Subject: Mapping drone for survey firms

Hello,

We sell survey equipment from a catalogue to small survey firms, farm advisers and university labs. They want a fixed-wing mapping drone that covers in one flight what a multicopter covers in a day. We expect to sell 120 a year.

It should fly parallel passes at about 25 m/s for three hours and photograph straight down. The camera is full-frame with a 35 mm lens, 129 mm wide, 1 kg in all, with a 1/4-20 tripod socket. Rate its station for 2 kg, for later sensors. Our customers' chargers suit 7.4 V lithium packs.

It must start from our existing launcher, which takes up to 18 kg and gives 22 m/s after 6 m. Four pegs hold the body from the sides. They need bores 18 mm wide and 7 mm deep, two on each side, 117 mm apart fore and aft, with 176 mm across their mouths. In turns, expect 4 g at 16 kg.

There is seldom a runway. It has to come down in a clearing 100 m across in a 5 m/s wind, and the camera must not see more than 20 g. If its control or its power fails, it must stop its propeller and come down by itself.

Assembled, it may be 3.4 m in span and 2.2 m long, to fit our rigging shelter. It travels in an estate car, so no part may be longer than 1.4 m, and two people should rig it with hand tools. It will stand in full sun at up to 40 °C.

The airframe, without propulsion, camera, electronics and safety gear, should cost us no more than €3,000. We have an ordinary light-aircraft workshop: composites, machining, sheet metal, woodwork, plastics and printing, with casting, moulding and extrusion from subcontractors.

Regards,
Product manager, survey equipment

# The design

**Three hours from a 6 m launcher**

The launcher sets the wing. At 18 kg the weight is 177 N, and at 22 m/s the dynamic pressure is 296 Pa. If I allow a lift coefficient of 1.0 at release, I need 177 / 296 = 0.60 m². I draw 0.62 m² on a 3.0 m span, inside the 3.4 m limit.

For power I assume a poor lift-to-drag ratio of 8, since a body, booms and an open engine all add drag. At 16 kg that is 20 N, or 490 W at 25 m/s, and about 1 kW at the shaft with a propeller half efficient. Three hours on batteries is then 3 kWh. At 200 Wh/kg and 85% motor efficiency the pack weighs 17 kg, almost the launcher's whole limit. Petrol at 0.7 kg/kWh needs about 2.1 kg. I choose a 4 litre tank, 3 kg of fuel, and a bought 38 cm³ four-stroke of 2.6 kW, which leaves power for the climb.

An engine in the nose would blow exhaust and oil over the camera window. I put it behind the body, so the tail must stand on two booms. They are 884 mm apart, which leaves nearly 200 mm between propeller tip and tube. A level tail with two fins needs three panels. An inverted V needs two, with two servos, and its apex ties the booms together. Each panel is 578 x 130 mm, 0.15 m² in all. At 43.5 degrees and about 1 m behind the balance point, they give a horizontal tail volume of about 0.6. The length comes to 1,895 mm.

**A wing that fits the car**

Two half wings would be 1.5 m long, too long for the car. I divide the wing into three: a 944 mm centre piece that carries the body and booms, and two outer panels. With its winglet and projecting joiner, an outer panel is about 1,190 mm long.

At 4 g and 16 kg each outer panel lifts 195 N, about 400 mm outboard of the joint. That is 78 N m on a joiner 6.35 mm thick and 19.2 mm deep: 78,000 / (6.35 x 19.2² / 6) = 200 MPa. Aluminium 7075-T6 yields near 500. Over the body the moment grows to about 179 N m. The spar's carbon caps, 14 x 2 mm and 23.6 mm between centres, then carry 7.6 kN, or 270 MPa, against roughly 1,000 in compression for pultruded carbon strip.

A touchdown puts 80 N on each half of the tail. At the end of the boom's inner spigot that makes 59 N m, or 55 MPa in a tapered carbon tube with a 1 mm wall. The same load twists the wing, so a 20 mm carbon tube wound at 45 degrees runs from each boom to the body.

The cost limit decides the skins. Laid-up carbon and glass would be lighter, but every skin would take hours of hand work, 120 times a year. I vacuum form 1 mm ASA, which stands the sun, and bond it over routed foam. Sheet this thin buckles if left free over a wide bay, so beside the spars the foam mostly leaves only about 40 mm without backing. Ribs and webs are laser-cut birch plywood, and the thick blocks under the screws are routed. Control surfaces are sawn cedar. Winglets and tail fittings, with their double curves, are printed.

**The body between the pegs**

The pegs fix the body's width at 176 mm. The launcher accelerates at 22² / (2 x 6) = 40 m/s², so 18 kg puts about 180 N on each peg. Aluminium sockets pass this through plywood doublers into two of the frames round the tank.

The shells are 1.4 mm PET, because petrol will be spilt on them. They split on the centre plane, with 2 degrees of draft on deck and belly so that they leave their moulds. Tabbed plywood frames, deck and keels set each other before the shells close round them.

The tank's centre is at x 67 and my estimated balance point at x 79 dry, so burning the fuel moves it by only 2 or 3 mm. A closed wall parts the tank bay from the batteries and electronics; the throttle servo and some leads stay in the bay. Sparks there could light petrol vapour, so the servo is a sealed brushless one and all plugs there are sealed, at a higher price. The other five servos are the same, so one spare serves them all. The bay has drains in the belly and an air outlet through the firewall.

The engine stands on captive rubbers. Firewall, engine, ignition and throttle servo come off as one module with four M5 screws, and the tank then slides out aft. Since the engine rocks, the throttle rod has ball links.

The camera's cradle stands on four silicone mounts of 6 N/mm. With 1.08 kg on them they ring at about 24 Hz. At 5,000 rpm the engine turns at 83 Hz and, as a four-stroke, fires at 42 Hz, so both lie above it.

**Coming down in a clearing**

Wheels or a belly landing need a strip. A parachute does not, but at 4.3 m/s it would still land on the camera. So an airbag, filled by a blower, lies under the keel. It vents at 1,300 N and stops 15 kg in 4.3² / (2 x (1,300 / 15 - 9.8)) = 0.12 m.

At the opening shock each parachute leg pulls 1,000 N, 36 mm outboard of the aluminium cheeks over the body. The square tube between them, 15.9 mm with a 1.5 mm wall, sees 36,000 / 378 = 95 MPa. The legs pull at x 72, close to the balance point, so the drone hangs nearly level.

A watchdog starts the recovery on command, or when the autopilot's pulses stop. It cuts the spark, waits for the propeller, then draws the hatch latch. The latch has its own stored charge.

**Controls and wiring**

At 30 m/s a ruddervator needs about 551 Pa x 0.021 m² x 0.048 m x 0.5 = 0.28 N m, and an aileron 0.22. A 1 N m servo with a 19 mm arm on a 30 mm horn gives about 1.6 N m at the surface at stall; I count on 0.9 for continuous use. Tape along the top makes the hinge, with no pins to align.

The main 7.4 V pack holds 16 Ah. Electronics and camera draw about 11 W. With 10 W allowed for the servos, three hours take 8.5 Ah. Ignition has its own 3 Ah pack, which at 0.6 A lasts five hours. Servo leads run along the left wall and power for the ignition along the right. The keyed plugs at the outer panels, booms and tail float in rubber discs, so they carry no load.

**Rigging and service**

The centre wing takes four M5 screws, each boom two M4, each outer panel and boom-to-tail joint one M3, and the tail's apex two. Posts, sleeves and dowels are bonded at a first rigging with the joints screwed shut. That saves precise fixtures, but panels and tail stay matched to their own aircraft. Four screws lift out the parachute tray, and two more free the batteries.

**Check against the order**

- Three hours at 25 m/s: to be tested. I estimate 2.1 kg of the 3 kg of fuel.
- Launcher: the sockets match, with bores 18 mm wide and 7 mm deep, 117 mm apart and 176 mm across their mouths. Release at 22 m/s is to be tested.
- Take-off below 18 kg: met with the 1 kg camera. I budgeted 11.5 kg dry with the camera, but my tally in sheet plastic and plywood is nearer 13.1 kg, so 16.1 kg with full fuel. That is the price of the cheaper skins. A 2 kg sensor and its ballast make it 17.3 kg, too close for a tally to settle: the drone is to be weighed with them, and fuel left out if it is over.
- 4 g at 16 kg: to be tested. Joiner and spar caps hold by the sums above; the glued joints are still to be worked out before release.
- 2 kg at the camera: to be tested. One more kilogram there moves the balance point to about x 64, ahead of my limit of 70, so it needs ballast aft: near the booms' rear ends, 850 mm behind that limit, 17.1 x 6 / 850 = 0.12 kg. That only just reaches the limit, from an estimated balance point, so the box holds 0.2 kg of stick-on wheel weights, to be shared between the booms and bound with tape when a heavier sensor flies. All of them bring the balance point to (17.1 x 64 + 0.2 x 920) / 17.3 = x 74, at 17.3 kg with full fuel. How many go on is to be set by balancing the finished drone. Its foam stops are to be tested at that mass too.
- 7.4 V packs: met, both are two-cell lithium polymer of 7.4 V.
- Camera: its 129 mm width passes the 136 mm opening over its bay, and its 1/4-20 socket takes the cradle's screw, met. Parallel passes and a clear view through the window: to be tested.
- Clearing of 100 m: with the canopy open at 50 m, 11.6 s in a 5 m/s wind is 58 m of drift. But the wait for the propeller, up to 5 s at 20 m/s over the ground, can add 100 m and miss the clearing. On a planned landing the autopilot therefore cuts the spark 6 s ahead of a chosen point and glides there, 6 x 25 / 8 = 19 m lower, and only there commands the recovery. The watchdog counts its 5 s from that cut, so the hatch opens at the point; that leaves the 58 m. After a failure, flying downwind, 2 s until the watchdog acts and 5 s of waiting can add 7 x 30 = 210 m, which the propeller brake below must shorten. To be tested.
- Camera below 20 g: the airframe sees 2,000 N / 13.1 kg = 15.6 g at opening and about 10 g on the bag. But soft mounts can nearly double a sudden pull, to about 31 g at the camera. The canopy's opening time and the mounts' response are to be worked out, and a slider must slow the opening if they give over 20 g; then what the camera sees is to be tested.
- Coming down after a failure: to be tested. If the main pack is lost, the parachute still opens, but a blower on that pack alone would not run and the camera would land without its airbag. So a relay on the power board then hands the blower to the ignition pack. That has 1.2 Ah left after three hours, and 1 A for the 11.6 s of the descent takes about 3 mAh.
- Propeller stopped: missed. Only compression stops it, and after 5 s the latch opens even if it still turns. Its blades could then cut the parachute's lines, so a spring brake must first slow the crankshaft and a catch then hold the blades level, clear of the lines; the brake's torque is to be worked out, and both add weight. Stopped upright, its tip hangs below the belly and may break.
- Span 3.0 m of 3.4 m and length 1,895 mm of 2,200 mm: met. Longest part about 1,190 mm of 1,400 mm: met.
- Rigging by two people with hand tools: met in the joints; the time is to be tested.
- Sun and 40 °C: to be tested.
- €3,000: not costed; parts and labour are to be priced before release. Formed skins, laser-cut plywood and bought carbon sections serve it.
- 120 a year: these processes need only simple moulds and cutting files; shop hours are not costed.

Not yet in the model that follows:
- Holding up its release: propeller brake and catch.

design.py (build123d, millimetres) builds the pieces and their assembly, and ends with product, the parts list, where each made piece names the folder of its shop programs. Its other words: bodies: what moves as one, the first standing still; joins: how the copies of a body hold; joints: a tree, each at 0 in the pose drawn; flexible: thin and springy; loops: pins that close a linkage; cables: drawn only; order: each copy with the way it comes from, and how far; show: about six seconds of the product at work; stands: false if it is held, hung or bolted down; mounted: what a wall, door or bench holds; yearly: how many are made in a year; spec: the ratings, loads, sizes and flows of such a product; drives: what moves each axis; tools: tool points with their payload; balances: it walks, flies, swims or balances. Part 1 of 5:

FILE: design.py
"""Fixed-wing mapping drone: petrol pusher, twin booms, inverted V-tail, catapult launch, parachute recovery.
x runs aft from the wing's leading edge, y to the right wing, z up from the lower propeller tip."""
import math
from bisect import bisect
from collections import namedtuple
from functools import cache
from itertools import accumulate

from build123d import *


UP, DOWN = 1, -1
ABOVE, BELOW = (Align.CENTER, Align.CENTER, Align.MIN), (Align.CENTER, Align.CENTER, Align.MAX)

SKIN, POD_WALL = 1, 1.4
BOND = 0.18  # glue line
SEAM, ROOM = BOND / 2, SKIN + BOND
PLY_THIN, PLY_DECK, PLY_FRAME, PLY_THICK, PLY_BLOCK = 3, 4, 6, 9, 18
ROUTER_R, POD_ROUTER_R, CORE_R = 1.6, 8, 3.25  # corners that the routers leave
TAB_PLAY = 0.1  # each side of a tab in its slot

# Sections: poles of the nose curve as shares of the chord; a straight run leads on to an edge of twice "edge"
WING = {UP: ((0, 0), (0, 0.045), (0.12, 0.098), (0.42, 0.0986), (0.72, 0.0476)),
        DOWN: ((0, 0), (0, 0.026), (0.06, 0.033), (0.2, 0.0296), (0.3, 0.0259)), "edge": SKIN}
TAIL = {side: ((0, 0), (0, 0.036), (0.11, 0.062), (0.36, 0.064), (0.55, 0.045)) for side in (UP, DOWN)} | {"edge": SKIN}
BLADE = WING | {"edge": 0.4}

# Wing
WING_Z, CHORD, JOINT_Y, DIHEDRAL = 303, 250, 472, 3
KINK_Y, TIP_Y, KINK_LE, TIP_LE, TE_SWEEP = 735, 963, 41, 114, 1.9
SPAR_X, CAP_W, CAP_T, JOINER_T, JOINER_REACH, JOINER_PLAY = 91, 14, 2, 6.35, 150, 0.15
JOINER_HOLES = (9.5, 16, 6)  # lightening holes from each end, where it bends least: diameter, pitch, count
JOINER_RAMP, SOCKET_L, SOCKET_WALL, SOCKET_PLAY = (10, 30), 156, 1, 0.2  # the joiner deepens outboard of the root rib; its socket in the centre spar
SOCKET_HALF = JOINER_T / 2 + JOINER_PLAY + SOCKET_WALL
SPAR_HALF = SOCKET_HALF + PLY_THIN
TORQUE_X, TORQUE_Z, TORQUE_D, TORQUE_WALL = 111, 7.3, 20, 1.5  # tubes that carry the booms' moment to the pod
TIP_SPAR_X, TIP_SPAR_Y, TIP_SPAR_END = 131, 620, 900
CAP_BOND, OUTER_CAP_BOND = {UP: BOND, DOWN: 0.03}, 0.14  # glue lines at the caps' nearest edge
OUTER_SPAR_Y, OUTER_SPAR_L = 10.6, 720
WEB_HOLES = (8, 16, 33)  # lightening holes in the outer webs, from their tips to the joiner: diameter, pitch, count
CORE_X, MIDDLE_CORE_L, CORE_GROOVE, CORE_PLAY = (44, 139, 176), 50, 6.35, 1  # the nose cores end, the rear cores start, and those of the centre wing end here
KINK_CORE_X, TAIL_CORE_X, CORE_STEP = 60, 32, (159, 360)  # where the nose core ends at the kink, and the tail's core; the rear core is narrow up to this y
CORE_SLOT, CORE_SLOT_PITCH, CORE_SLOT_WEB, NOSE_SLOT_X, OUTER_SLOTS = 19.05, 52, 8, 26, 4  # lightening slots through the cores; their count in each outer nose
TIP_SLOTS = ((106, 768, 830), (165, 768, 915))  # x, from y, to y
EDGE_STRIP = (32, 20)  # centre wing's rear spar, from and to, ahead of the trailing edge
POD_BOLT_Y, POD_BOLTS = 54, ((34, 11.7), (203, 3.6))  # x, and height of the head's seat over the chord
BOOM_BOLTS = ((72, 16.6), (190, 6.5))
BOOM_BLOCK_HOLES, BOOM_BLOCK_HOLE_D = ((26, 4.5), (48, 6)), 14  # they lighten the front block: x, z
POD_BOLT_HOLES, BOOM_BOLT_HOLES = (5.5, 9.5), (4.5, 9.5)  # shank, head
BUSH_HOLES, BUSH_FLOOR = (11, 15), 1.5  # body and head of the bushes under the wing and boom screws; metal under the screw's seat
CHEEK_T, POD_CHEEK_X, CHEEK_LAP = 1.52, (14, 216), 6  # aluminium cheeks on the blocks; those over the pod are half-lapped through the spar's webs
BRIDLE_X, BRIDLE_Y, BRIDLE_Z, BRIDLE_TUBE, BRIDLE_WALL, BRIDLE_HALF = 72, 100, 6.6, 15.875, 1.5, 114  # the parachute's hard points, over the centre of gravity
BRIDLE_BUSH, BRIDLE_BUSH_Z, BRIDLE_BELL, BRIDLE_PIN_D, BRIDLE_PIN_Z, BRIDLE_PATCH = (9, 12.5, 15.875), (-21, 20), 1.5, 5, -14, 26  # bore, neck, foot
DOWEL_X, DOWEL_Z, DOWEL_D, DOWEL_L, DOWEL_OUT = 170, 5.3, 7.938, 64, 23
LOCK_BLOCK, LOCK_BORE, LOCK_HOLE, LOCK_OPENING = (19.05, 12.7, 12), 8.1, 3.8, 8  # it takes the dowel behind the root rib; its hole allows for the plywood's thickness as sold
PRY_X, PRY_NOTCH = 101, (16, 5)  # notch at each wing joint, to part the panels
LEAD_X, LEAD_Z, LEAD_WINDOW, PLUG_D, PLUG_HOLE = 132, 6.5, 9, 8, 8.1  # way of the servo leads
CHEEK_WINDOW = 11  # wider than the blocks' hole, so that the wood keeps the leads off the metal
PLUG_DISC, PLUG_DISC_HOLE, PLUG_KEY = (13.35, 6), 13.5, 1.9  # each plug floats in a soft disc; flat of its nose
LOOM_X, LOOM_SOCKET_D = 112, 18
WINGLET_CANT, WINGLET_BEND, WINGLET_L, WINGLET_LE, WINGLET_CHORD, WINGLET_PLUG = 54, 16, 103, 214, 39, 25
WINGLET_POCKET = ((130, 172), (-0.2, 4.8), 2)  # in its plug: x, z, corner
WINGLET_FLARE, WINGLET_TOE = (12, 2.1), 4  # the tip thickens over this length, and toes out

# Booms and tail
BOOM_Y, BOOM_Z, BOOM_X, BOOM_D, BOOM_WALL = 442, 280, (235, 956), (39.4, 28), 1
SADDLE_NOSE, SADDLE_FULL, SADDLE_D, SADDLE_SPIGOT, SADDLE_BORE = 13, (110, 195), 44, 70, 18
SADDLE_HOLLOW_D, SADDLE_HOLLOW_X = 25, 210  # the bore widens behind the rear screw
SADDLE_DOWEL_D, SADDLE_DOWEL_L, SADDLE_DOWEL_FLAT, SADDLE_DOWEL_HOLE = 9.525, 40, 3, 9.9  # each boom screw's nut, right through the saddle; its spot face, from the axis
POST_D, POST_L, POST_HOLE, POST_SEAT = 7.938, 18, 8.3, (8.1, 2.5)  # a hollow post stands on each dowel and enters the wing's bush: the seat's diameter and depth
BAND_L, BAND_D, SLEEVE_SPIGOT, SLEEVE_BORE, SLEEVE_RELIEF = 40, 28.6, 40, 16, (22, 32)
CROSS_SCREW_X, CROSS_SCREW_SEAT, CROSS_SCREW_HOLES = 32, 11, (3.4, 6.5)  # behind the boom's end; head's seat from the axis; shank, head
TAIL_X, TAIL_CHORD, TAIL_ANGLE, TAIL_ROOT_S = 1035, 130, 43.5, 10.2
TAIL_TUBE_D, TAIL_TUBE_WALL, TAIL_TUBE = 15.875, 1.2, (-85, 93)  # from the tail's leading edge
TAIL_ROOT_D, TAIL_ROOT_TAPER, TAIL_ROOT_END, TAIL_ROOT_END_D = 28, 115, 205, 19
TAIL_ROOT_GAP = 0.5  # behind the sleeve, so that the cross screw alone sets the tail
TAIL_ROOT_HOLLOW, TAIL_ROOT_RECESS = ((135, 12), (165, 10.6), (190, 8.2)), (-2, -32, 11.5)  # behind the panel's seat: x and radius; ahead of it: from, to, radius
TAIL_SPAR_X, TAIL_SPAR_D, TAIL_SPAR_START, TAIL_SPAR_L, TAIL_LEAD_X, TAIL_LEAD_D = 15, 6, -9, 590, 45, 6
APEX_FLAT, APEX_BEND, APEX_STUB, APEX_SCREWS = 7, 12, 20, ((30, 11), (118, 6))  # screws: x, height over the chord
APEX_POCKET = (23, 76, 8)  # in its stub: from, to, depth
APEX_FLANGE, APEX_CREST = 3, ((5, 3), (14, 12), (32, 15.5), (75, 14), (118, 10.5), (128, 6))  # the ridge on top: thickness of each half; x and height of its crest
TAIL_TIP_S = (BOOM_Y - APEX_FLAT - APEX_BEND * math.sin(math.radians(TAIL_ANGLE))) / math.cos(math.radians(TAIL_ANGLE))

# Control surfaces: chord, ends along the trailing edge, droop of the left one and rise of the right one as drawn, travel each way, horn's place, pushrod between its eyes
Control = namedtuple("Control", "foil chord start end droop travel horn rod")
AILERON = Control(WING, 42, 270, 732, 4, 20, 440, 70)
RUDDER = Control(TAIL, 48, 43, 478, 14, 25, 210, 45)
HINGE_GAP, END_GAP, BEVEL, REAR_SPAR_W, END_RIB_SHORT = 0.5, 1, 30, 8, 16
TAPE_T, TAPE_LEG, TAPE_BEND = 0.5, 9, 2
HORN_R, HORN_T, HORN_SLOT, HORN_SLOT_W, HORN_ROOF = 30, 3.04, (7, 24), 3.2, 4.8  # slot: from, to behind the hinge; its floor under the hinge
HORN_FOOT, HORN_PLATE = 29, (8, 34, 19)  # the horn's heel behind the hinge; the plate round it: from, to, width

# Servos 30 x 10 x 35 and their bays: z along the shaft, y out through the lid, x along the pushrod
SERVO_X, SERVO_T, SERVO_Z, LUGS_X, LUG_Z, LUG_T = (-7, 23), 10, (-39, -4), (-11, 27), -16, 1.5
ARM_R, ARM_T, ARM_SWING = 19, 3, 12.5
BAY_X, BAY_Z, BAY_FLOOR, BAY_SEAT, BAY_FLANGE = (-18, 34), (-46, 9.5), -6.2, 5.1, 8
LID_T, LID_R, LID_GAP, LID_SCREWS = 1, 3, 0.3, [(x, z) for x in (-14, 30) for z in (-42, 5.5)]
SHOULDER_L, ROD_END_L, ROD_END_DEEP, THROTTLE_ROD, LATCH_ROD = 6, 15, 7.5, 63, 45
LINK_BALL_D, LINK_EYE, LINK_TILT = 6.4, (9, 3.6), 5  # the throttle's ball links let the engine rock on its mounts: diameter and width of the eye; degrees each way

# Pod rows: x, half width, belly, top, share of the half section that the upper and the lower corner take
POD = [(-655, 0, 178, 178, 1, 1), (-646, 22, 157, 204, 1, 1), (-610, 45, 126, 239, 1, 1), (-560, 63, 100, 267, 0.92, 1),
       (-495, 77, 83, 298, 0.88, 0.95), (-420, 85, 75, 322, 0.9, 0.82), (-350, 88, 75, 329, 0.88, 0.7), (-280, 88, 77, 319, 0.7, 0.6),
       (-210, 88, 80, 304, 0.48, 0.55), (-140, 88, 81, 298, 0.36, 0.55), (-40, 88, 81, 298, 0.36, 0.55), (10, 88, 81, 301, 0.36, 0.55),
       (140, 88, 81, 301, 0.36, 0.55), (200, 86, 84, 299, 0.38, 0.55), (265, 80, 92, 294, 0.45, 0.6)]
POD_HALF, POD_END, POD_DRAFT = 88, POD[-1][0], 2  # deck and belly fall from the seam
HATCH_X, HATCH_Z, HATCH_L, HATCH_TILT, HATCH_GAP, HATCH_RIM_GAP, HATCH_OPEN = -83, 262, 435, 1.7, 0.6, 0.2, 160
HATCH_TAPE = (45, 120)
WING_OPENING, SEAL_T, SEAL_SQUEEZE, SEAL_Z = (0, 247, 71), 8, 3, (284, 272)  # from, to, half width; the foam that closes it round the rails, and its lower edge at front and rear
SEAL_END_Z = WING_Z + 0.5  # its top at the trailing edge
LAUNCH_X, LAUNCH_Z, LAUNCH_D, LAUNCH_BORE, LAUNCH_FLANGE, DOUBLER = (-8, 109), 187, 22, (18, 7), (30, 2.5), (38, 70)
LAUNCH_HOLE, LAUNCH_LEAD_IN = 22.3, 1
PITOT_Z, PITOT_X, PITOT_D, PITOT_L, PITOT_BORE, PITOT_BARB, PITOT_HOLE = 216, -645, 6.35, 30, 2.5, (4, 8), 6.5
PITOT_MOUTH, PITOT_SCARF = (5, 8), 30  # thin lips, cut back below to face the air that climbs the nose
PITOT_BLOCK = (-624, 12, 7)  # rear face, half width, half height
STATIC_X, STATIC_Z, STATIC_HOLE, STATIC_FLANGE, STATIC_BARB = -325, 195, 1.5, (12, 1.5), (3, 8)  # a port in each flat side
WINDOW, WINDOW_PANE = (62, 68), (84, 78, 2)
SKID_X, SKID_L, SKID_W, SKID_Z, SKID_R, WEAR_T = -262, 170, 32, 65, 12, 1  # foam ahead of the window, on which the nose settles after the landing
# The airbag fills to 360 x 200 and 220 deep under the centre of gravity, and vents at 0.2 bar: 1300 N stop 15 kg from 4.3 m/s in 120 mm
AIRBAG_X, AIRBAG_W, AIRBAG_Z, AIRBAG_R, AIRBAG_NECK, RIP_LINE_X = (-98, 222), 44, 69, 8, 17.3, -40  # as packed; a line from the bridle pulls its cover's pin
BLOWER, BLOWER_Z, BLOWER_SPIGOT, BLOWER_HOLE = (20, 40), 108, (18, 34), 18.5  # thickness and width; its spigot's diameter and end from the axis
DRAINS, DRAIN_D, LIMBER = [(x, 28) for x in (-52, 165)], 6, (20, 14)  # in the tank bay's belly, and through its frames: y, diameter
SWITCH_X, SWITCH_Z, SWITCH_HOLE, SWITCH_TABS, SWITCH_DEEP, ROCKER_D, ROCKER_TIP = (-256, -220), 180, 20, (3.5, -3.5), 22, 16.6, 10  # in the right wall
CHARGE_X, CHARGE_HOLE, CHARGE_DEEP = -292, 16.5, 14  # charging socket beside the switches
FILLER_X, FILLER_Z, FILLER_HOLE, FILLER_DEEP, FILLER_SEAL, VALVE_WASHER_T = 36, 254, 8.2, 20, (1, 0.8), 1.6  # fuelling valve in the right wall; its seal, free and squeezed
RELEASE_D = 3  # a wire pushed through this hole in the nose opens the latch by hand

# Inside the pod: front faces of the frames, decks and equipment
NOSE_FRAME_X, BAY_FRAME_X, FLOOR_RIB_X, FRONT_WALL_X, REAR_WALL_X = -526, -196, -410, -68, 198
RINGS_X, FIREWALL_X = [x + DOUBLER[0] / 2 for x in LAUNCH_X], POD_END - PLY_THICK
END_FRAME_X, FIREWALL_PLAY, FIREWALL_WASHER_T = FIREWALL_X - PLY_THICK, 0.5, 1.2  # the firewall unbolts from the end frame with the engine, and the tank slides out
DECK_Z, DECK_NOSE, TRAY_TOP, FRAME_GAP = 150, -591, 2, 0.15
UNDER_TO_ON_DECK, SILL_TOP = (DECK_Z - PLY_DECK, DECK_Z), TRAY_TOP - PLY_DECK
KEEL_BAND, KEEL_LAPS, REAR_KEEL_TOP, RIDGE_DEEP = 9, (122, 100), 116, 8  # the keels and ridges back the shells' seam; heights at which floor ribs and ring frames lap the keels
FRAME_TABS, DECK_TABS, SILL_TABS, KEEL_TAB = {"nose": (44, 56), "bay": (74, 82), "floor": (20, 40)}, (20, 45), (40, 52), (101, 111)
RINGS_T, RING_HOLES = (PLY_THICK, PLY_FRAME), (52, 104, 20)  # the front ring carries the pod under the parachute; lightening holes: y, z, diameter
RAIL_X, RAIL_Z, RAIL_NUT_Z, RAIL_NUT_D, FRAME_TOP = (RINGS_X[0] - 2, END_FRAME_X), 263, 280, 10, 293
RAIL_TENON = (RAIL_Z, 277)  # each rail's nose passes through a closed mortise in the front ring
RAIL_END_NUT, RAIL_WINDOWS, LOWER_BOLT, LOWER_NUT = (230, 274), ((56, 120), (148, 184)), (25, 106), (6.5, 17, 1.2)  # x, z; x; y, z; tee nut's barrel, flange and sheet
WAY_Y, WAY_Z, NECK_NOTCH, WALL_WAY = 25, 274, (34, 43, 283), (74, 241, 14)  # the notch's half width in the rear ring and the end frame, and its top; the grommets: y, z, hole
TANK_X, TANK_HALF, TANK_Z, TANK_R, TANK_WALL, TANK_NECK, TANK_MOUTH = (-60, 194), 70, (121, 254), 25, 3, (70, 44, 11), 24
PAD_T, PAD_ROOM, LINER_W, LINER_ROOM, STOPPER_D = 6, 4, 3, 2, 27  # the foam round the tank is squeezed by a third, the stopper by a ninth
STOP_HALF, STOP_Z, STRUT_Z, STRUT_HALF, SHELF_TAB_Y = 50, (138, 246), 144, 20, -25  # the rear wall, which stops the tank, stands off the firewall on shelf and strut
TUB_X, TUB_HALF, TUB_DEEP, TUB_R, TUB_WALL, TUB_FLANGE, TUB_DRAFT = (-309, -121), 64, 55, 18, 1.2, 6, 4  # from the hatch's rear edge
RECOVERY_X, SILL_OPENING = (-433, -103), ((-427.5, 36), (-395, 46), (-365, 65), (-120, 65))  # tub, parachute and latch lift out on one tray; x and half width of the opening under it
TRAY_HOLE, TEE_NUT_D, RECOVERY_SCREWS = 3.2, 4.2, [(x, s * y) for x, y in ((-405, 55), (-110, 35)) for s in (-1, 1)]
PILOT_CHUTE = (-230, 70, 61)  # x, diameter, height over the tray: its spring presses on the hatch
CAMERA_HATCH, FINGER_ROOM = (-102, 5, 68), (-80, -20, 79)  # opening in the sill: from, to, half width
LATCH_SERVO_X, LATCH_TRAVEL, LATCH_PIN_D, LATCH_HEAD_D, LATCH_HEAD_L, LATCH_FLAT, LATCH_POINT = -342, 13, 6, 7.938, 12, 3, 1.5
TRAY_LEAD_HOLES = [(LATCH_SERVO_X - 8, s * 58) for s in (1, -1)]
GUIDE, GUIDE_SLOT, GUIDE_SCREWS, GUIDE_HOLE, TONGUE_T = (28, 25.4, 31.75), (14, 23, 14), (8, -8), 3.4, 5  # slot: from, to, floor; screws: y, in its floor
BATTERY_X, BATTERY, IGNITION_PACK, STRAPS_X, STRAP_W = -578, (135, 62, 44), (90, 62, 13), (-500, -462), 20
BATTERY_PAD_T, PACK_PLUG_GRIP = 3, 0.05
BATTERY_TRAY, BATTERY_SCREWS = ((-590, 31), (-537, 31), (-531, 40), (-522, 40), (-522, 46), (-420, 46)), [(-427, s * 40) for s in (1, -1)]  # x and half width; its shoulders slide under the nose frame
BATTERY_WAY, STRAP_WAY = (34, 240), ((-513, -419), 33.5)  # half width and top of the nose frame's window; the deck's opening under the straps
BATTERY_STACK = BATTERY[2] + BATTERY_PAD_T + IGNITION_PACK[2]
BATTERY_STOP, BATTERY_PLAY, PACK_PLUG_Y, PACK_PLUG_Z, PACK_PLUG, PACK_PLUG_NOSE = (56, 9, 40), 1, 16, (28, 6.5), (5.2, 10.2, 10), (3.6, 8.4, 6)  # XT30
BOARD_X, BOARD, BOARD_R, BOARD_HOLES, BOARD_SCREW_HOLE, BOARD_LIFT = -340, (84, 110, 1.6), 3, (74, 100), 3.2, 10
BOARD_PLUGS = {"supply": (21, 44), "autopilot": (35, 13.25), "ignition pack": (-22, 48), "ignition": (-35, 38), "camera": (26, -19), "blower": (-27.5, -25.5)}
SERVO_PLUGS = [(11 * k - 27.5, -41) for k in (2, 3, 4, 5, 1, 0)]  # ailerons, ruddervators, throttle, latch
TRAY_X, TRAY, TRAY_HOLES = -246, (84, 84, 2), (66, 66)
DECK_WINDOWS = [(-558, 0, 44, 44), (BOARD_X, 0, 60, 110), (TRAY_X, 0, 50, 46), *((TRAY_X, s * 59, 76, 26) for s in (1, -1))]  # x, y, length, width
BUFFER_H, BUFFER_THREAD, BUFFER_HOLE, BUFFER_WASHER_T, CAMERA_BUFFERS = 15, 4, 4.4, 0.5, [(x, y) for x in (-166, -96) for y in (-50, 50)]
CRADLE_X, CRADLE_HALF, CRADLE_T, CRADLE_H, LENS_HOLE = (-183, -86), 60, 2.28, 50, 72
CRADLE_WINDOWS = ((16, 52), (14, 42), 5)  # in its flange: y, z, corner
LENS_X, CAMERA, CAMERA_LIFT, TRIPOD_Z, TRIPOD_HOLE = -135, (96, 129, 62), CRADLE_T + PLY_DECK, 35, 6.6
CAMERA_REST, CAMERA_BUMPER, LENS_WAY = (52, 10), (80, 40, 12), 84  # the camera lies on two rests, which keep it upright; foam stops it at launch; hole in the deck
CRADLE_BUMPER, BAY_BAR_H = (110, 16, 6), 30  # foam on a bar across the bay frame stops the cradle as the parachute opens, before the lens meets the deck
TRIPOD_DEEP, TRIPOD_SCREW_L = 5.5, 7  # the camera's 1/4-20 tripod socket to ISO 1222, and a screw that ends short of its floor
AUTOPILOT, AERIAL_SPOT = (66, 44, 16), (-358, 39)
DECK_UNITS = {"Radio": ((57, 30, 13), (-420, 62.5)), "Receiver": ((46, 16, 11), (-425, -57)), "Airspeed sensor": ((20, 18, 10), (-350, -72))}  # size, place
IGNITION_AT, IGNITION, IGNITION_LUGS, IGNITION_LUG_T, IGNITION_PILOT = (20, 150), (40, 54, 22), 50, 2, 2.6  # on the firewall's engine side, out of the tank bay: y, z

# Engine: 38 cm3, mount holes 5.2 on 70 x 55, propeller nut M8 x 1.25
CRANK_Z, MOUNT, MOUNT_HOLE, STANDOFF_L, STANDOFF_D, STANDOFF_FOOT, STANDOFF_SPIGOT = 230, (70, 55), 5.2, 36, 10, (20, 2.5), 8.5
# Each mount is two rubbers, one at each face of the firewall; the standoff's spigot and a through bolt hold them captive, and they work only in compression
ISOLATOR_D, ISOLATOR_FREE, ISOLATOR_H, ISOLATOR_COLLAR, ISOLATOR_SNUB = 20, 10, 9, (14, 4), 1.5  # height free and fitted; side travel until the spigot meets the collar
ISOLATOR_WASHER, ISOLATOR_RELIEF = (5.5, 18, 2), 24  # room round the upper rubbers in the end frame
MOUNT_X, MOUNT_T, DRIVE_FACE, CYLINDER_X = POD_END + ISOLATOR_H + STANDOFF_L, 5, 124, 45
CARB_X, CARB_Y, CARB_Z, CARB_HALF, PROP_WASHER_T = -17, 17, 60, 12.5, 4  # its throttle shaft, from the crank's axis at the mount face
THROTTLE_Y, THROTTLE_TRAVEL, THROTTLE_LEAN, THROTTLE_SERVO, THROTTLE_WINDOW = -7.5, 75, 12, (238, 239), (11, 252, 272)  # servo's x and z; window's width, from, to
PROP_R, PROP_HUB, PROP_LEAN = 230, (40, 20), 5
PROP_BLADE = [(14, 30, 44, 5.5), (45, 33, 40, 3.6), (90, 41, 25, 1.6), (140, 39, 17, 1), (190, 29, 13, 0.9), (PROP_R, 15, 11, 0.9)]  # radius, chord, pitch angle, thickness
FIREWALL_WAYS, GROMMET_HOLE = {"fuel": (-56, 219), "ignition": (4, 188), "vent": (-54, 166)}, 10  # y, z
AIR_OUTLET = (-28, 132, 16)  # the propeller draws air through the tank bay, from the drains to this hole: y, z, diameter


def sin(degrees):
    return math.sin(math.radians(degrees))


def cos(degrees):
    return math.cos(math.radians(degrees))


def tan(degrees):
    return math.tan(math.radians(degrees))


def middle(pair):
    return (pair[0] + pair[1]) / 2


def spread(start, end, count):
    return [start + (end - start) * k / (count - 1) for k in range(count)]


def around(centre, width):
    return centre - width / 2, centre + width / 2


def eased(span, play=TAB_PLAY):
    return span[0] - play, span[1] + play


def both_sides(span):
    return span, (-span[1], -span[0])


# ---------------------------------------------------------------- aerofoils
# A station is (y, leading edge, chord, share of the section's thickness).

def station(y):
    """The outer panel's station at y from its root."""
    le = KINK_LE * y / KINK_Y if y <= KINK_Y else KINK_LE + (TIP_LE - KINK_LE) * (y - KINK_Y) / (TIP_Y - KINK_Y)
    return y, le, CHORD - y * tan(TE_SWEEP) - le, 1


def centre_station(y=0):
    return y, 0, CHORD, 1


def tail_station(s=0):
    return s, 0, TAIL_CHORD, 1


def poles(foil, at, side):
    y, le, chord, thick = at
    return [Vector(le + u * chord, y, side * (h * chord * thick + foil["edge"] * (k > 0))) for k, (u, h) in enumerate(foil[side])]


def bezier(points, t):
    while len(points) > 2:
        points = [a + (b - a) * t for a, b in zip(points, points[1:])]
    return points[0] + (points[1] - points[0]) * t, (points[1] - points[0]).normalized()


def run_height(foil, side, ahead, inset=0.0):
    """z of the straight run, so far ahead of the trailing edge."""
    u, h = foil[side][-1]
    slope = h / (1 - u)
    return side * (foil["edge"] + slope * ahead - inset * math.hypot(1, slope))


def height(foil, at, side, x):
    """z of the outer face at x."""
    points, low, high = poles(foil, at, side), 0, 1
    if x >= points[-1].X:
        return run_height(foil, side, at[1] + at[2] - x)
    for _ in range(30):
        t = (low + high) / 2
        low, high = (t, high) if bezier(points, t)[0].X < x else (low, t)
    return bezier(points, low)[0].Z


def surface(foil, at, side, inset=0.0, short=0.0):
    """Nose curve and straight run of one side, inset from the outer face, ending short of the trailing edge."""
    points = poles(foil, at, side)
    nose = Edge.make_bezier(*points)
    if inset:
        steps = [k / 12 for k in range(13)]
        spots = [bezier(points, t) for t in steps]
        nose = Edge.make_spline([p + Vector(d.Z, 0, -d.X) * side * inset for p, d in spots], [spots[0][1], spots[-1][1]], parameters=steps)
    return nose, Edge.make_line(nose @ 1, (at[1] + at[2] - short, at[0], run_height(foil, side, short * at[3], inset)))


def section(foil, at, inset=0.0, short=0.0):
    (upper, upper_run), (lower, lower_run) = (surface(foil, at, side, inset, short) for side in (UP, DOWN))
    nose = [upper, lower]
    if inset:
        steps = [(k / 14) ** 2 for k in range(15)]
        nose = [Edge.make_spline([upper @ t for t in steps[:0:-1]] + [lower @ t for t in steps], [-(upper % 1), lower % 1])]
    return Wire([*nose, upper_run, Edge.make_line(upper_run @ 1, lower_run @ 1), lower_run])


def skin(foil, stations, side):
    """One skin, from the leading edge to the trailing edge, through the stations."""
    wires = []
    for at in stations:
        (nose, run), (inner, inner_run) = surface(foil, at, side), surface(foil, at, side, SKIN)
        wires.append(Wire([nose, run, Edge.make_line(run @ 1, inner_run @ 1), inner_run, inner, Edge.make_line(inner @ 0, nose @ 0)]))
    return Solid.make_loft(wires, ruled=True).split(Plane.XY.offset(side * SEAM), keep=Keep.TOP if side == UP else Keep.BOTTOM)


def rib_outline(foil, at, start, end):
    """The room between the skins from x = start to end, laid in the XY plane."""
    with BuildSketch() as outline:
        add(Plane.XZ.to_local_coords(Face(section(foil, (0, *at[1:]), ROOM, END_RIB_SHORT))))
        with Locations((start, 0)):
            Rectangle(end - start, 80, align=(Align.MIN, Align.CENTER), mode=Mode.INTERSECT)
    return outline.sketch


def run_strip(foil, front, rear):
    """Corners (x from the trailing edge, z) of a strip that fills the room between the straight runs."""
    return [(-d, run_height(foil, side, d, ROOM)) for d, side in ((front, UP), (rear, UP), (rear, DOWN), (front, DOWN))]


def strip(corners, length):
    """A bevelled strip from y = 0 to length."""
    with BuildPart() as part:
        with BuildSketch(Plane.XZ):
            Polygon(*corners, align=None)
        extrude(amount=length, dir=(0, 1, 0))
    return part.part


def plate(outline, thickness):
    with BuildPart() as part:
        extrude(outline, thickness, dir=(0, 0, 1))
    return part.part


def rectangle(x, y, radius=0):
    """A face between two values of x and two of y."""
    with BuildSketch() as face:
        with Locations((middle(x), middle(y))):
            if radius:
                RectangleRounded(x[1] - x[0], y[1] - y[0], radius)
            else:
                Rectangle(x[1] - x[0], y[1] - y[0])
    return face.sketch


def block(x, y, z):
    return Solid.make_box(x[1] - x[0], y[1] - y[0], z[1] - z[0], Plane((x[0], y[0], z[0])))


def rod(d, start, end):
    way = Vector(end) - Vector(start)
    return Solid.make_cylinder(d / 2, way.length, Plane(start, z_dir=way))


def turned(*profile):
    """Revolves (radius, z) corners about z."""
    with BuildPart() as part:
        with BuildSketch(Plane.XZ):
            Polygon(*profile, align=None)
        revolve(axis=Axis.Z)
    return part.part


def ring(bore, d, tall):
    return turned((bore / 2, 0), (d / 2, 0), (d / 2, tall), (bore / 2, tall))


def other_hand(part, about=Plane.XZ):
    with BuildPart() as mirrored:
        mirror(part, about)
    return mirrored.part


# ---------------------------------------------------------------- centre wing

def spar_face(side, at, bond):
    """z of a spar cap's outer face."""
    return side * (min(abs(height(WING, at, side, SPAR_X + dx)) for dx in (-CAP_W / 2, CAP_W / 2)) - SKIN - bond)


CENTRE_HALF = JOINT_Y - SEAM
CENTRE_SPAR_HALF = CENTRE_HALF - PLY_FRAME
CENTRE_BOX = [spar_face(side, centre_station(), CAP_BOND[side]) - side * CAP_T for side in (DOWN, UP)]  # between the caps
POD_BOLT_SPOTS = [(x, s * POD_BOLT_Y) for x, _ in POD_BOLTS for s in (1, -1)]
BOOM_BOLT_SPOTS = [(x, s * BOOM_Y) for x, _ in BOOM_BOLTS for s in (1, -1)]
BRIDLE_SPOTS = [(BRIDLE_X, s * BRIDLE_Y) for s in (1, -1)]
CENTRE_HOLES = {UP: [(POD_BOLT_HOLES[1], POD_BOLT_SPOTS), (BOOM_BOLT_HOLES[1], BOOM_BOLT_SPOTS), (BRIDLE_BUSH[1] + 0.5, BRIDLE_SPOTS)],
                DOWN: [(POD_BOLT_HOLES[0], POD_BOLT_SPOTS), (POST_HOLE, BOOM_BOLT_SPOTS), (math.ceil(BRIDLE_BUSH[2] + 0.5), BRIDLE_SPOTS),
                       (PLUG_D + 1, [(LEAD_X, s * BOOM_Y) for s in (1, -1)]), (LOOM_SOCKET_D + 0.5, [(LOOM_X, 0)])]}


def centre_skin(side):
    with BuildPart() as part:
        add(skin(WING, [centre_station(y) for y in (-CENTRE_HALF, CENTRE_HALF)], side))
        for d, spots in CENTRE_HOLES[side]:
            with Locations(*spots):
                Cylinder(d / 2, 60, mode=Mode.SUBTRACT)
    return part.part


def make_centre_upper_skin():
    return centre_skin(UP)


def make_centre_lower_skin():
    return centre_skin(DOWN)


def spar_cap(length):
    with BuildPart() as cap:
        Box(CAP_W, length, CAP_T, align=(Align.CENTER, Align.MIN, Align.CENTER))
    return cap.part


def make_centre_spar_cap():
    return spar_cap(2 * CENTRE_SPAR_HALF)


POD_CHEEKS_Y, BOOM_CHEEKS_Y = ([around(y + s * (PLY_BLOCK + CHEEK_T) / 2, CHEEK_T) for s in (-1, 1)] for y in (POD_BOLT_Y, BOOM_Y))  # inboard, outboard
WEBS_X = [around(SPAR_X + s * (SPAR_HALF - PLY_THIN / 2), PLY_THIN) for s in (-1, 1)]


def make_centre_spar_web():
    with BuildSketch() as outline:
        add(rectangle((-CENTRE_SPAR_HALF, CENTRE_SPAR_HALF), CENTRE_BOX))
        for y in (*both_sides(POD_CHEEKS_Y[0]), *both_sides(POD_CHEEKS_Y[1])):
            add(rectangle(eased(y), (CENTRE_BOX[0] + CHEEK_LAP, 30)), mode=Mode.SUBTRACT)
    return plate(outline.sketch, PLY_THIN)


def socket_corners(inset=0.0):
    """(x from the spar's middle, z) of the socket's outside, or with its wall as the inset, of its inside."""
    half, (low, high) = SOCKET_HALF - inset, CENTRE_BOX
    return [(-half, low + inset), (half, low + inset), (half, high - inset), (-half, high - inset)]


def make_joiner_socket():
    with BuildPart() as socket:
        add(strip(socket_corners(), SOCKET_L))
        add(strip(socket_corners(SOCKET_WALL), SOCKET_L), mode=Mode.SUBTRACT)
    return socket.part


JOINER_Z = (CENTRE_BOX[0] + SOCKET_WALL + SOCKET_PLAY, CENTRE_BOX[1] - SOCKET_WALL - SOCKET_PLAY)
TORQUE_L = round(BOOM_CHEEKS_Y[1][1] - POD_CHEEKS_Y[0][0])
BRIDLE_TUBE_X, BRIDLE_TUBE_Z = around(BRIDLE_X, BRIDLE_TUBE), around(BRIDLE_Z, BRIDLE_TUBE)
REAR_BLOCK_X = (SPAR_X + SPAR_HALF, CHORD - EDGE_STRIP[0])


def make_torque_tube():
    return ring(TORQUE_D - 2 * TORQUE_WALL, TORQUE_D, TORQUE_L)


def make_centre_rear_spar():
    return strip(run_strip(WING, *EDGE_STRIP), 2 * CENTRE_HALF)


def centre_rib(start, end):
    """A rib's outline, level with the upper spar cap at its crown."""
    with BuildSketch() as outline:
        add(rib_outline(WING, centre_station(), start, end))
        add(rectangle((start, end), (-20, CENTRE_BOX[1] + CAP_T)), mode=Mode.INTERSECT)
    return outline.sketch


def rear_rib(start, end, dowel, window=LEAD_WINDOW):
    """A rib's outline, pierced behind the spar for the torque tube, the leads and, at a boom, the dowel."""
    with BuildSketch() as outline:
        add(centre_rib(start, end))
        for x, z, d in [(TORQUE_X, TORQUE_Z, TORQUE_D + 0.1), (LEAD_X, LEAD_Z, window), *[(DOWEL_X, DOWEL_Z, DOWEL_D + 0.1)] * dowel]:
            with Locations((x, z)):
                Circle(d / 2, mode=Mode.SUBTRACT)
    return outline.sketch


def bolt_rib(outline, bolt, plug=False):
    """A block between the skins that takes the bush of one sunk screw."""
    x, seat = bolt
    with BuildPart() as rib:
        extrude(outline, PLY_BLOCK, dir=(0, 0, 1))
        with Locations(Plane((x, seat - BUSH_FLOOR + 20, PLY_BLOCK / 2), x_dir=(0, 0, 1), z_dir=(0, 1, 0))):
            CounterBoreHole(BUSH_HOLES[0] / 2, BUSH_HOLES[1] / 2, 20, 60)
        if plug:
            add(rod(PLUG_HOLE, (LEAD_X, -20, PLY_BLOCK / 2), (LEAD_X, 30, PLY_BLOCK / 2)), mode=Mode.SUBTRACT)
    return rib.part


def make_front_pod_block():
    return bolt_rib(centre_rib(0, eased(BRIDLE_TUBE_X)[0]), POD_BOLTS[0])


def make_rear_pod_block():
    return bolt_rib(rear_rib(*REAR_BLOCK_X, dowel=False), POD_BOLTS[1])


def make_front_boom_block():
    with BuildSketch() as outline:
        add(centre_rib(0, SPAR_X - SPAR_HALF))
        with Locations(*BOOM_BLOCK_HOLES):
            Circle(BOOM_BLOCK_HOLE_D / 2, mode=Mode.SUBTRACT)
    return bolt_rib(outline.sketch, BOOM_BOLTS[0])


def make_rear_boom_block():
    return bolt_rib(rear_rib(*REAR_BLOCK_X, dowel=True), BOOM_BOLTS[1], plug=True)


def make_boom_cheek():
    return plate(rear_rib(*REAR_BLOCK_X, dowel=True, window=CHEEK_WINDOW), CHEEK_T)


def make_pod_cheek():
    """It ties both blocks and the bridle tube together, through the spar."""
    low, high = CENTRE_BOX
    with BuildSketch() as outline:
        add(rear_rib(*POD_CHEEK_X, dowel=False, window=CHEEK_WINDOW))
        add(rectangle(eased(BRIDLE_TUBE_X), eased(BRIDLE_TUBE_Z), BRIDLE_WALL), mode=Mode.SUBTRACT)
        for z in ((-20, low + TAB_PLAY), (high - TAB_PLAY, 30)):  # for the caps
            add(rectangle(eased(around(SPAR_X, 2 * SPAR_HALF)), z), mode=Mode.SUBTRACT)
        for x in WEBS_X:
            add(rectangle(eased(x), (-20, low + CHEEK_LAP + TAB_PLAY)), mode=Mode.SUBTRACT)
    return plate(outline.sketch, CHEEK_T)


def bush_ends(bolt):
    """Foot and rim, from the screw's seat: the bush fills the room between the skins."""
    x, seat = bolt
    inside = lambda side, d: side * (min(abs(height(WING, centre_station(), side, v)) for v in around(x, d)) - ROOM)
    return [round(inside(side, d) - seat, 1) for side, d in zip((DOWN, UP), BUSH_HOLES)]


def screw_bush(bolt, holes, post=False):
    """With a post, its foot is counterbored for it."""
    (foot, rim), (body, head), (hole, cup) = bush_ends(bolt), (d / 2 - 0.05 for d in BUSH_HOLES), (d / 2 for d in holes)
    seat, floor = POST_SEAT[0] / 2, foot + POST_SEAT[1]
    under = [(hole, floor), (seat, floor), (seat, foot)] if post else [(hole, foot)]
    return turned(*under, (body, foot), (body, -BUSH_FLOOR), (head, -BUSH_FLOOR), (head, rim), (cup, rim), (cup, 0), (hole, 0))


def make_front_pod_bush():
    return screw_bush(POD_BOLTS[0], POD_BOLT_HOLES)


def make_rear_pod_bush():
    return screw_bush(POD_BOLTS[1], POD_BOLT_HOLES)


def make_front_boom_bush():
    return screw_bush(BOOM_BOLTS[0], BOOM_BOLT_HOLES, post=True)


def make_rear_boom_bush():
    return screw_bush(BOOM_BOLTS[1], BOOM_BOLT_HOLES, post=True)


def make_bridle_tube():
    with BuildPart() as tube:
        with BuildSketch(Plane.XZ):
            RectangleRounded(BRIDLE_TUBE, BRIDLE_TUBE, BRIDLE_WALL)
            Rectangle(BRIDLE_TUBE - 2 * BRIDLE_WALL, BRIDLE_TUBE - 2 * BRIDLE_WALL, mode=Mode.SUBTRACT)
        extrude(amount=BRIDLE_HALF, both=True)
        with Locations(*[(0, y) for _, y in BRIDLE_SPOTS]):
            Hole(BRIDLE_BUSH[1] / 2)
    return tube.part


def make_bridle_bush():
    """The leg's sewn eye goes down its rounded mouth to a pin under the wing; its shoulder pulls on the tube."""
    (low, high), shoulder = BRIDLE_BUSH_Z, BRIDLE_TUBE_Z[0]
    bore, neck, foot = BRIDLE_BUSH[0] / 2, BRIDLE_BUSH[1] / 2 - 0.05, BRIDLE_BUSH[2] / 2
    with BuildPart() as bush:
        add(turned((bore, low), (foot, low), (foot, shoulder), (neck, shoulder), (neck, high), (bore, high)))
        fillet(bush.faces().sort_by(Axis.Z)[-1].inner_wires()[0].edges(), BRIDLE_BELL)
        add(rod(BRIDLE_PIN_D + 0.1, (0, -foot - 1, BRIDLE_PIN_Z), (0, foot + 1, BRIDLE_PIN_Z)), mode=Mode.SUBTRACT)
    return bush.part


def make_bridle_patch():
    """Tape over the bush's mouth; the leg peels it off."""
    with BuildPart() as patch:
        Cylinder(BRIDLE_PATCH / 2, TAPE_T, align=ABOVE)
    return patch.part


def joint_rib(outline, thickness, slot_half, slot_z, plug_hole, dowel_hole):
    """A rib at the wing joint, pierced for joiner, plug and dowel."""
    with BuildPart() as rib:
        with BuildSketch():
            add(outline)
            add(rectangle((SPAR_X - slot_half, SPAR_X + slot_half), slot_z), mode=Mode.SUBTRACT)
            with Locations((LEAD_X, LEAD_Z)):
                Circle(plug_hole / 2, mode=Mode.SUBTRACT)
            with Locations((DOWEL_X, DOWEL_Z)):
                Circle(dowel_hole / 2, mode=Mode.SUBTRACT)
        extrude(amount=thickness)
    return rib.part


def make_end_rib():
    return joint_rib(centre_rib(0, CHORD - EDGE_STRIP[0]), PLY_FRAME, SOCKET_HALF + 0.05, (CENTRE_BOX[0] - 0.05, CENTRE_BOX[1] + 0.05), PLUG_HOLE, DOWEL_D + 0.1)


LOCK_Y = SEAM + PLY_THICK + LOCK_BLOCK[2] / 2  # outboard of the joint


def make_wing_dowel():
    """It is screwed into the panel's lock block first, and bonded into the centre wing as the joint is shut, which sets its depth and clocks its hole."""
    r, foot = DOWEL_D / 2, DOWEL_OUT - DOWEL_L
    with BuildPart() as dowel:
        add(turned((0, foot), (r - 1, foot), (r, foot + 1), (r, DOWEL_OUT - 1), (r - 1, DOWEL_OUT), (0, DOWEL_OUT)))
        add(rod(3, (0, -r - 1, LOCK_Y), (0, r + 1, LOCK_Y)), mode=Mode.SUBTRACT)  # M3 for the lock screw
    return dowel.part


def make_lock_block():
    """It bears on the back of the root rib, and holds the lock screw at both sides of the dowel."""
    with BuildPart() as lock:
        Box(*LOCK_BLOCK)
        Hole(LOCK_BORE / 2)
        add(rod(LOCK_HOLE, (0, -LOCK_BLOCK[1], 0), (0, LOCK_BLOCK[1], 0)), mode=Mode.SUBTRACT)
    return lock.part


# ---------------------------------------------------------------- control surfaces and servo bays
# A trailing frame has its origin on the trailing edge, y along it and x aft.

WING_EDGE = Location((CHORD, 0, 0), (0, 0, TE_SWEEP))
TAIL_EDGE = Location((TAIL_CHORD, 0, 0))


def hinge_point(c):
    return Vector(-c.chord, 0, run_height(c.foil, UP, c.chord))


def run_angle(foil, side):
    u, h = foil[side][-1]
    return math.degrees(math.atan2(h, 1 - u))


def bay_frame(c):
    """The servo's place in the trailing frame: its lid lies in the lower skin."""
    ahead, sunk = c.chord + c.rod, BAY_SEAT + ROOM
    if c.foil is WING:
        lean, low = run_angle(WING, DOWN), run_height(WING, DOWN, ahead)
    else:
        lean, low = 0, height(TAIL, tail_station(), DOWN, TAIL_CHORD - ahead) + BOND
    return Location(Plane((-ahead, c.horn, low + sunk / cos(lean)), x_dir=(cos(lean), 0, sin(lean)), z_dir=(0, 1, 0)))


def surface_cutout(c):
    return rectangle((-c.chord - HINGE_GAP, 30), (c.start - END_GAP, c.end + END_GAP), ROUTER_R)


def lid_opening(c):
    x = -c.chord - c.rod
    return rectangle((x + BAY_X[0] - LID_GAP - 0.3, x + BAY_X[1] + LID_GAP + 0.3), (c.horn + BAY_Z[0] - LID_GAP, c.horn + BAY_Z[1] + LID_GAP), LID_R)


def surface_corners(c):
    """Section of a control surface, from its hinge: bevelled below the nose so that it can droop."""
    hinge = hinge_point(c)
    nose = c.chord - HINGE_GAP
    top = run_height(c.foil, UP, nose)
    back = (top - run_height(c.foil, DOWN, nose)) * tan(BEVEL) / (1 + tan(BEVEL) * tan(run_angle(c.foil, DOWN)))
    corners = [(nose, UP), (0, UP), (0, DOWN), (nose - back, DOWN)]
    return [(c.chord - d, run_height(c.foil, side, d) - hinge.Z) for d, side in corners]


def horn_slot(c, hand):
    with BuildSketch() as slot:
        with Locations((middle(HORN_SLOT), hand * (c.horn - c.start))):
            SlotOverall(HORN_SLOT[1] - HORN_SLOT[0], HORN_SLOT_W)
    return slot.sketch


def control_surface(c):
    with BuildPart() as part:
        add(strip(surface_corners(c), c.end - c.start))
        extrude(horn_slot(c, 1).moved(Pos(Z=-HORN_ROOF)), 20, dir=(0, 0, -1), mode=Mode.SUBTRACT)
    return part.part


def make_right_aileron():
    return control_surface(AILERON)


def make_left_aileron():
    return other_hand(make_right_aileron())


def make_left_ruddervator():
    return control_surface(RUDDER)


def make_right_ruddervator():
    return other_hand(make_left_ruddervator())


def horn(c):
    """x aft from the hinge, y down from it; the tab goes into the surface's slot."""
    below = lambda x: hinge_point(c).Z - run_height(c.foil, DOWN, c.chord - x)
    tab, foot = (HORN_SLOT[0] + HORN_SLOT_W / 2, HORN_SLOT[1] - HORN_SLOT_W / 2), HORN_FOOT
    with BuildPart() as part:
        with BuildSketch():
            with BuildLine():
                eye = CenterArc((0, HORN_R), 4, 55, 150)
                Polyline(eye @ 1, (tab[0] - 1.5, below(tab[0] - 1.5)), (tab[0], below(tab[0])), (tab[0], HORN_ROOF + 0.1), (tab[1], HORN_ROOF + 0.1),
                         (tab[1], below(tab[1])), (foot, below(foot)), (foot, below(foot) + 2), (tab[0] + 4, below(foot) + 8), eye @ 0)
            make_face()
        extrude(amount=HORN_T, dir=(0, 0, 1))
        with Locations((0, HORN_R, HORN_T)):
            Hole(1.5)  # M3 for the shoulder screw
    return part.part


def make_aileron_horn():
    return horn(AILERON)


def make_rudder_horn():
    return horn(RUDDER)


def make_horn_plate():
    """It spreads the horn's load over the soft wood; x aft from its front edge."""
    start, end, width = HORN_PLATE
    with BuildPart() as part:
        with BuildSketch():
            add(rectangle((0, end - start), (-width / 2, width / 2), 3))
            add(rectangle((-1, HORN_FOOT + 1 - start), (-HORN_SLOT_W / 2, HORN_SLOT_W / 2)), mode=Mode.SUBTRACT)
        extrude(amount=PLY_THIN)
    return part.part


def bent_tape(legs, angle, length):
    """Tape that lies on z = 0 up to the origin and falls by angle beyond it."""
    back = TAPE_BEND * tan(angle / 2)
    axis = Axis((-back, 0, -TAPE_BEND), (0, 1, 0))
    with BuildPart() as tape:
        add(block((-legs, -back), (-length / 2, length / 2), (0, TAPE_T)))
        revolve(tape.faces().sort_by(Axis.X)[-1], axis, angle)
        add(block((-back, legs - 2 * back), (-length / 2, length / 2), (0, TAPE_T)).rotate(axis, angle))
    return tape.part


def make_aileron_tape():
    return bent_tape(TAPE_LEG, AILERON.droop, AILERON.end - AILERON.start)


def make_rudder_tape():
    return bent_tape(TAPE_LEG, RUDDER.droop, RUDDER.end - RUDDER.start)

def rear_spar_corners(c):
    return run_strip(c.foil, c.chord + HINGE_GAP + REAR_SPAR_W, c.chord + HINGE_GAP)


def closing_rib(c):
    with BuildPart() as rib:
        with BuildSketch():
            Polygon(*run_strip(c.foil, c.chord + HINGE_GAP, END_RIB_SHORT), align=None)
        extrude(amount=PLY_THIN, dir=(0, 0, 1))
    return rib.part


def make_aileron_closing_rib():
    return closing_rib(AILERON)


def make_rudder_closing_rib():
    return closing_rib(RUDDER)


def servo_frame(flange=None):
    """A pocket for the servo; with a flange for the skin it also takes the lid's screws."""
    case = (SERVO_X[0] - 0.25, SERVO_X[1] + 0.25)
    with BuildPart() as frame:
        add(block(BAY_X if flange else (BAY_X[0] + 1, BAY_X[1] - 1), (BAY_FLOOR, BAY_SEAT), BAY_Z))
        fillet(frame.edges().filter_by(Axis.Y), LID_R)
        if flange:
            add(flange)
            for x, z in LID_SCREWS:
                add(rod(1.7, (x, -2, z), (x, BAY_SEAT, z)), mode=Mode.SUBTRACT)
        add(block(case, (-SERVO_T / 2, 10), (SERVO_Z[0] - 0.25, SERVO_Z[1] + 0.25)), mode=Mode.SUBTRACT)
        add(block((-ARM_SWING, ARM_SWING), (-SERVO_T / 2, 10), (SERVO_Z[1], ARM_T)), mode=Mode.SUBTRACT)
        add(block((LUGS_X[0] - 3.5, LUGS_X[1] + 3.5), (-LUG_T / 2, 10), (LUG_Z - 4.3, LUG_Z + 4.3)), mode=Mode.SUBTRACT)
        add(block((middle(SERVO_X) - 4.5, middle(SERVO_X) + 4.5), (-2.5, 2.5), (BAY_Z[0] - 20, SERVO_Z[0])), mode=Mode.SUBTRACT)  # for the lead and its plug
        for x in LUGS_X:
            add(rod(1.7, (x, BAY_FLOOR, LUG_Z), (x, 0, LUG_Z)), mode=Mode.SUBTRACT)
    return frame.part


def frame_flange():
    """It widens toward the skin."""
    with BuildPart() as flange:
        add(block(BAY_X, (BAY_FLOOR, BAY_SEAT), eased(BAY_Z, BAY_FLANGE)))
        chamfer(flange.edges().filter_by(Axis.X).group_by(Axis.Y)[0], BAY_FLANGE)
    return flange.part


def make_right_aileron_servo_frame():
    return servo_frame(frame_flange())


def make_left_aileron_servo_frame():
    return other_hand(make_right_aileron_servo_frame(), Plane.XY)


def make_left_rudder_servo_frame():
    room = Solid.make_loft([section(TAIL, tail_station(s), ROOM, END_RIB_SHORT) for s in (0, TAIL_TIP_S)], ruled=True)
    return servo_frame(frame_flange() & room.moved((TAIL_EDGE * bay_frame(RUDDER)).inverse()))


def make_right_rudder_servo_frame():
    return other_hand(make_left_rudder_servo_frame(), Plane.XY)


def make_servo_cradle():
    return servo_frame()


def make_servo_lid():
    """y is the bay's -z."""
    with BuildPart() as lid:
        with BuildSketch():
            add(rectangle(BAY_X, (-BAY_Z[1], -BAY_Z[0]), LID_R))
            RectangleRounded(2 * ARM_SWING, ARM_T + 1.2, 1, mode=Mode.SUBTRACT)
            with Locations(*[(x, -z) for x, z in LID_SCREWS]):
                Circle(1.2, mode=Mode.SUBTRACT)
        extrude(amount=LID_T)
    return lid.part


# ---------------------------------------------------------------- outer wing (the right one; the left is its mirror image)

PANEL_STATIONS = (0, KINK_Y, TIP_Y)
OUTER_SPAR = (OUTER_SPAR_Y, OUTER_SPAR_Y + OUTER_SPAR_L)
REAR_SPAR = (PLY_THICK + 3, AILERON.end + 14)


def outer_box(side, y):
    """z of an outer spar cap's inner face."""
    root, kink = (spar_face(side, station(v), OUTER_CAP_BOND) for v in (0, KINK_Y))
    return root + (kink - root) * y / KINK_Y - side * CAP_T


def root_line():
    """The upper skin's root, seen from above: the tilted panel meets the centre wing along it."""
    return Edge.make_spline([Vector(x, height(WING, station(0), UP, max(x, 8)) * tan(DIHEDRAL) + 0.05) for x in (-5, 25, 55, 90, 130, 170, 210, CHORD + 5)])


def root_trim():
    with BuildSketch() as waste:
        with BuildLine():
            add(edge := root_line())
            Polyline(edge @ 1, (CHORD + 10, (edge @ 1).Y), (CHORD + 10, -10), (-10, -10), (-10, (edge @ 0).Y), edge @ 0)
        make_face()
    return waste.sketch


def outer_cutouts(side):
    lock = rectangle(around(DOWEL_X, LOCK_OPENING), around(LOCK_Y, LOCK_OPENING), 3)
    pry = rectangle(around(PRY_X, PRY_NOTCH[0]), (-10, PRY_NOTCH[1]), ROUTER_R)
    own = {"servo opening": lid_opening(AILERON).moved(WING_EDGE), "lock opening": lock} if side == DOWN else {"pry notch": pry}
    return {"aileron bay": surface_cutout(AILERON).moved(WING_EDGE)} | own


def outer_skin(side):
    with BuildPart() as part:
        add(skin(WING, [station(y) for y in PANEL_STATIONS], side))
        for cutout in [*outer_cutouts(side).values(), *[root_trim()] * (side == UP)]:
            extrude(cutout, 30, both=True, mode=Mode.SUBTRACT)
    return part.part


def make_right_upper_skin():
    return outer_skin(UP)


def make_right_lower_skin():
    return outer_skin(DOWN)


def make_left_upper_skin():
    return other_hand(outer_skin(UP))


def make_left_lower_skin():
    return other_hand(outer_skin(DOWN))


def make_outer_spar_cap():
    return spar_cap(OUTER_SPAR_L)


def make_outer_spar_web():
    with BuildPart() as web:
        with BuildSketch():
            Polygon(*[(y, outer_box(DOWN, y)) for y in OUTER_SPAR], *[(y, outer_box(UP, y)) for y in OUTER_SPAR[::-1]], align=None)
            d, pitch, count = WEB_HOLES
            with Locations(*[(y, middle([outer_box(side, y) for side in (DOWN, UP)])) for y in (OUTER_SPAR[1] - pitch * (k + 1) for k in range(count))]):
                Circle(d / 2, mode=Mode.SUBTRACT)
        extrude(amount=PLY_DECK, dir=(0, 0, 1))
    return web.part


def make_outer_rear_spar():
    return strip(rear_spar_corners(AILERON), REAR_SPAR[1] - REAR_SPAR[0])


def rear_spar_x(y):
    return CHORD - y * tan(TE_SWEEP) - AILERON.chord - HINGE_GAP - REAR_SPAR_W - 0.05


def make_root_rib():
    """It stands upright in the tilted panel."""
    rise, outline = PLY_THICK * tan(DIHEDRAL), rib_outline(WING, station(OUTER_SPAR_Y), 0, CHORD - 2 * END_RIB_SHORT)
    return joint_rib(outline.moved(Pos(Y=SEAM)) & outline.moved(Pos(Y=rise)), PLY_THICK, JOINER_T / 2 + JOINER_PLAY,
                     eased(JOINER_Z, JOINER_PLAY), PLUG_DISC_HOLE, DOWEL_D + 0.2)


def make_kink_rib():
    y = OUTER_SPAR[1] + PLY_THIN + 0.1
    return plate(rib_outline(WING, station(y), 0, TIP_SPAR_X - PLY_FRAME / 2), PLY_THIN)


def make_tip_spar_rib():
    return plate(rib_outline(WING, station(TIP_SPAR_Y), SPAR_X + SPAR_HALF, rear_spar_x(TIP_SPAR_Y)), PLY_THIN)


def make_tip_spar():
    """It laps the main spar behind it and runs on into the tip's core."""
    inside = lambda side, y: side * (min(abs(height(WING, station(y), side, TIP_SPAR_X + s * PLY_FRAME / 2)) for s in (1, -1)) - ROOM)
    ys = [TIP_SPAR_Y, *spread(KINK_Y, TIP_SPAR_END, 6)]
    with BuildPart() as spar:
        with BuildSketch():
            Polygon(*[(y, inside(DOWN, y)) for y in ys], *[(y, inside(UP, y)) for y in ys[::-1]], align=None)
        extrude(amount=PLY_FRAME, dir=(0, 0, 1))
    return spar.part


def make_wing_joiner():
    """x outboard from the joint, y up: bonded into the outer spar, it slides into the socket."""
    tilted = lambda y, side: Vector(y, outer_box(side, y) - side * JOINER_PLAY).rotate(Axis.Z, DIHEDRAL)
    (low, high), (neck, full) = JOINER_Z, JOINER_RAMP
    with BuildPart() as joiner:
        with BuildSketch():
            Polygon((-JOINER_REACH, low + 1.5), (6 - JOINER_REACH, low), (neck, low), tilted(full, DOWN), tilted(JOINER_REACH, DOWN),
                    tilted(JOINER_REACH, UP), tilted(full, UP), (neck, high), (6 - JOINER_REACH, high), (-JOINER_REACH, high - 1.5), align=None)
            d, pitch, count = JOINER_HOLES
            for y in (JOINER_REACH - pitch * (k + 1) for k in range(count)):
                with Locations((-y, middle(JOINER_Z)), (tilted(y, DOWN) + tilted(y, UP)) / 2):
                    Circle(d / 2, mode=Mode.SUBTRACT)
        extrude(amount=JOINER_T, dir=(0, 0, 1))
    return joiner.part


def make_right_winglet():
    """y = 0 at the wing's tip."""
    _, le, chord, _ = station(TIP_Y)
    bend = Axis((0, 0, WINGLET_BEND), (1, 0, 0))
    arc = [section(WING, (0, le + 12 * f * f + 4 * f, chord - 12 * f * f - 4 * f, 1 - 0.35 * f)).rotate(bend, WINGLET_CANT * f) for f in (0, 0.25, 0.5, 0.75, 1)]
    toe = Axis((WINGLET_LE + WINGLET_CHORD, 0, 0), (0, -1, 0))
    neck, tip = (section(WING, (WINGLET_L - back, WINGLET_LE - 0.8 * back, WINGLET_CHORD + 0.5 * back, thick)).rotate(toe, WINGLET_TOE).rotate(bend, WINGLET_CANT)
                 for back, thick in ((WINGLET_FLARE[0], 0.7), (0, WINGLET_FLARE[1])))
    plug = [section(WING, (y, *station(TIP_Y + y)[1:]), ROOM, END_RIB_SHORT) for y in (-WINGLET_PLUG, 0)]
    with BuildPart() as winglet:
        add(Solid.make_loft(arc))
        add(Solid.make_loft([arc[-1], neck, tip], ruled=True))
        add(Solid.make_loft(plug, ruled=True))
        extrude(Plane.XZ * rectangle(*WINGLET_POCKET), WINGLET_PLUG, dir=(0, -1, 0), mode=Mode.SUBTRACT)
    return winglet.part


def make_left_winglet():
    return other_hand(make_right_winglet())


# ---------------------------------------------------------------- booms

def boom_inside(x):
    return BOOM_D[0] + (BOOM_D[1] - BOOM_D[0]) * (x - BOOM_X[0]) / (BOOM_X[1] - BOOM_X[0]) - 2 * BOOM_WALL
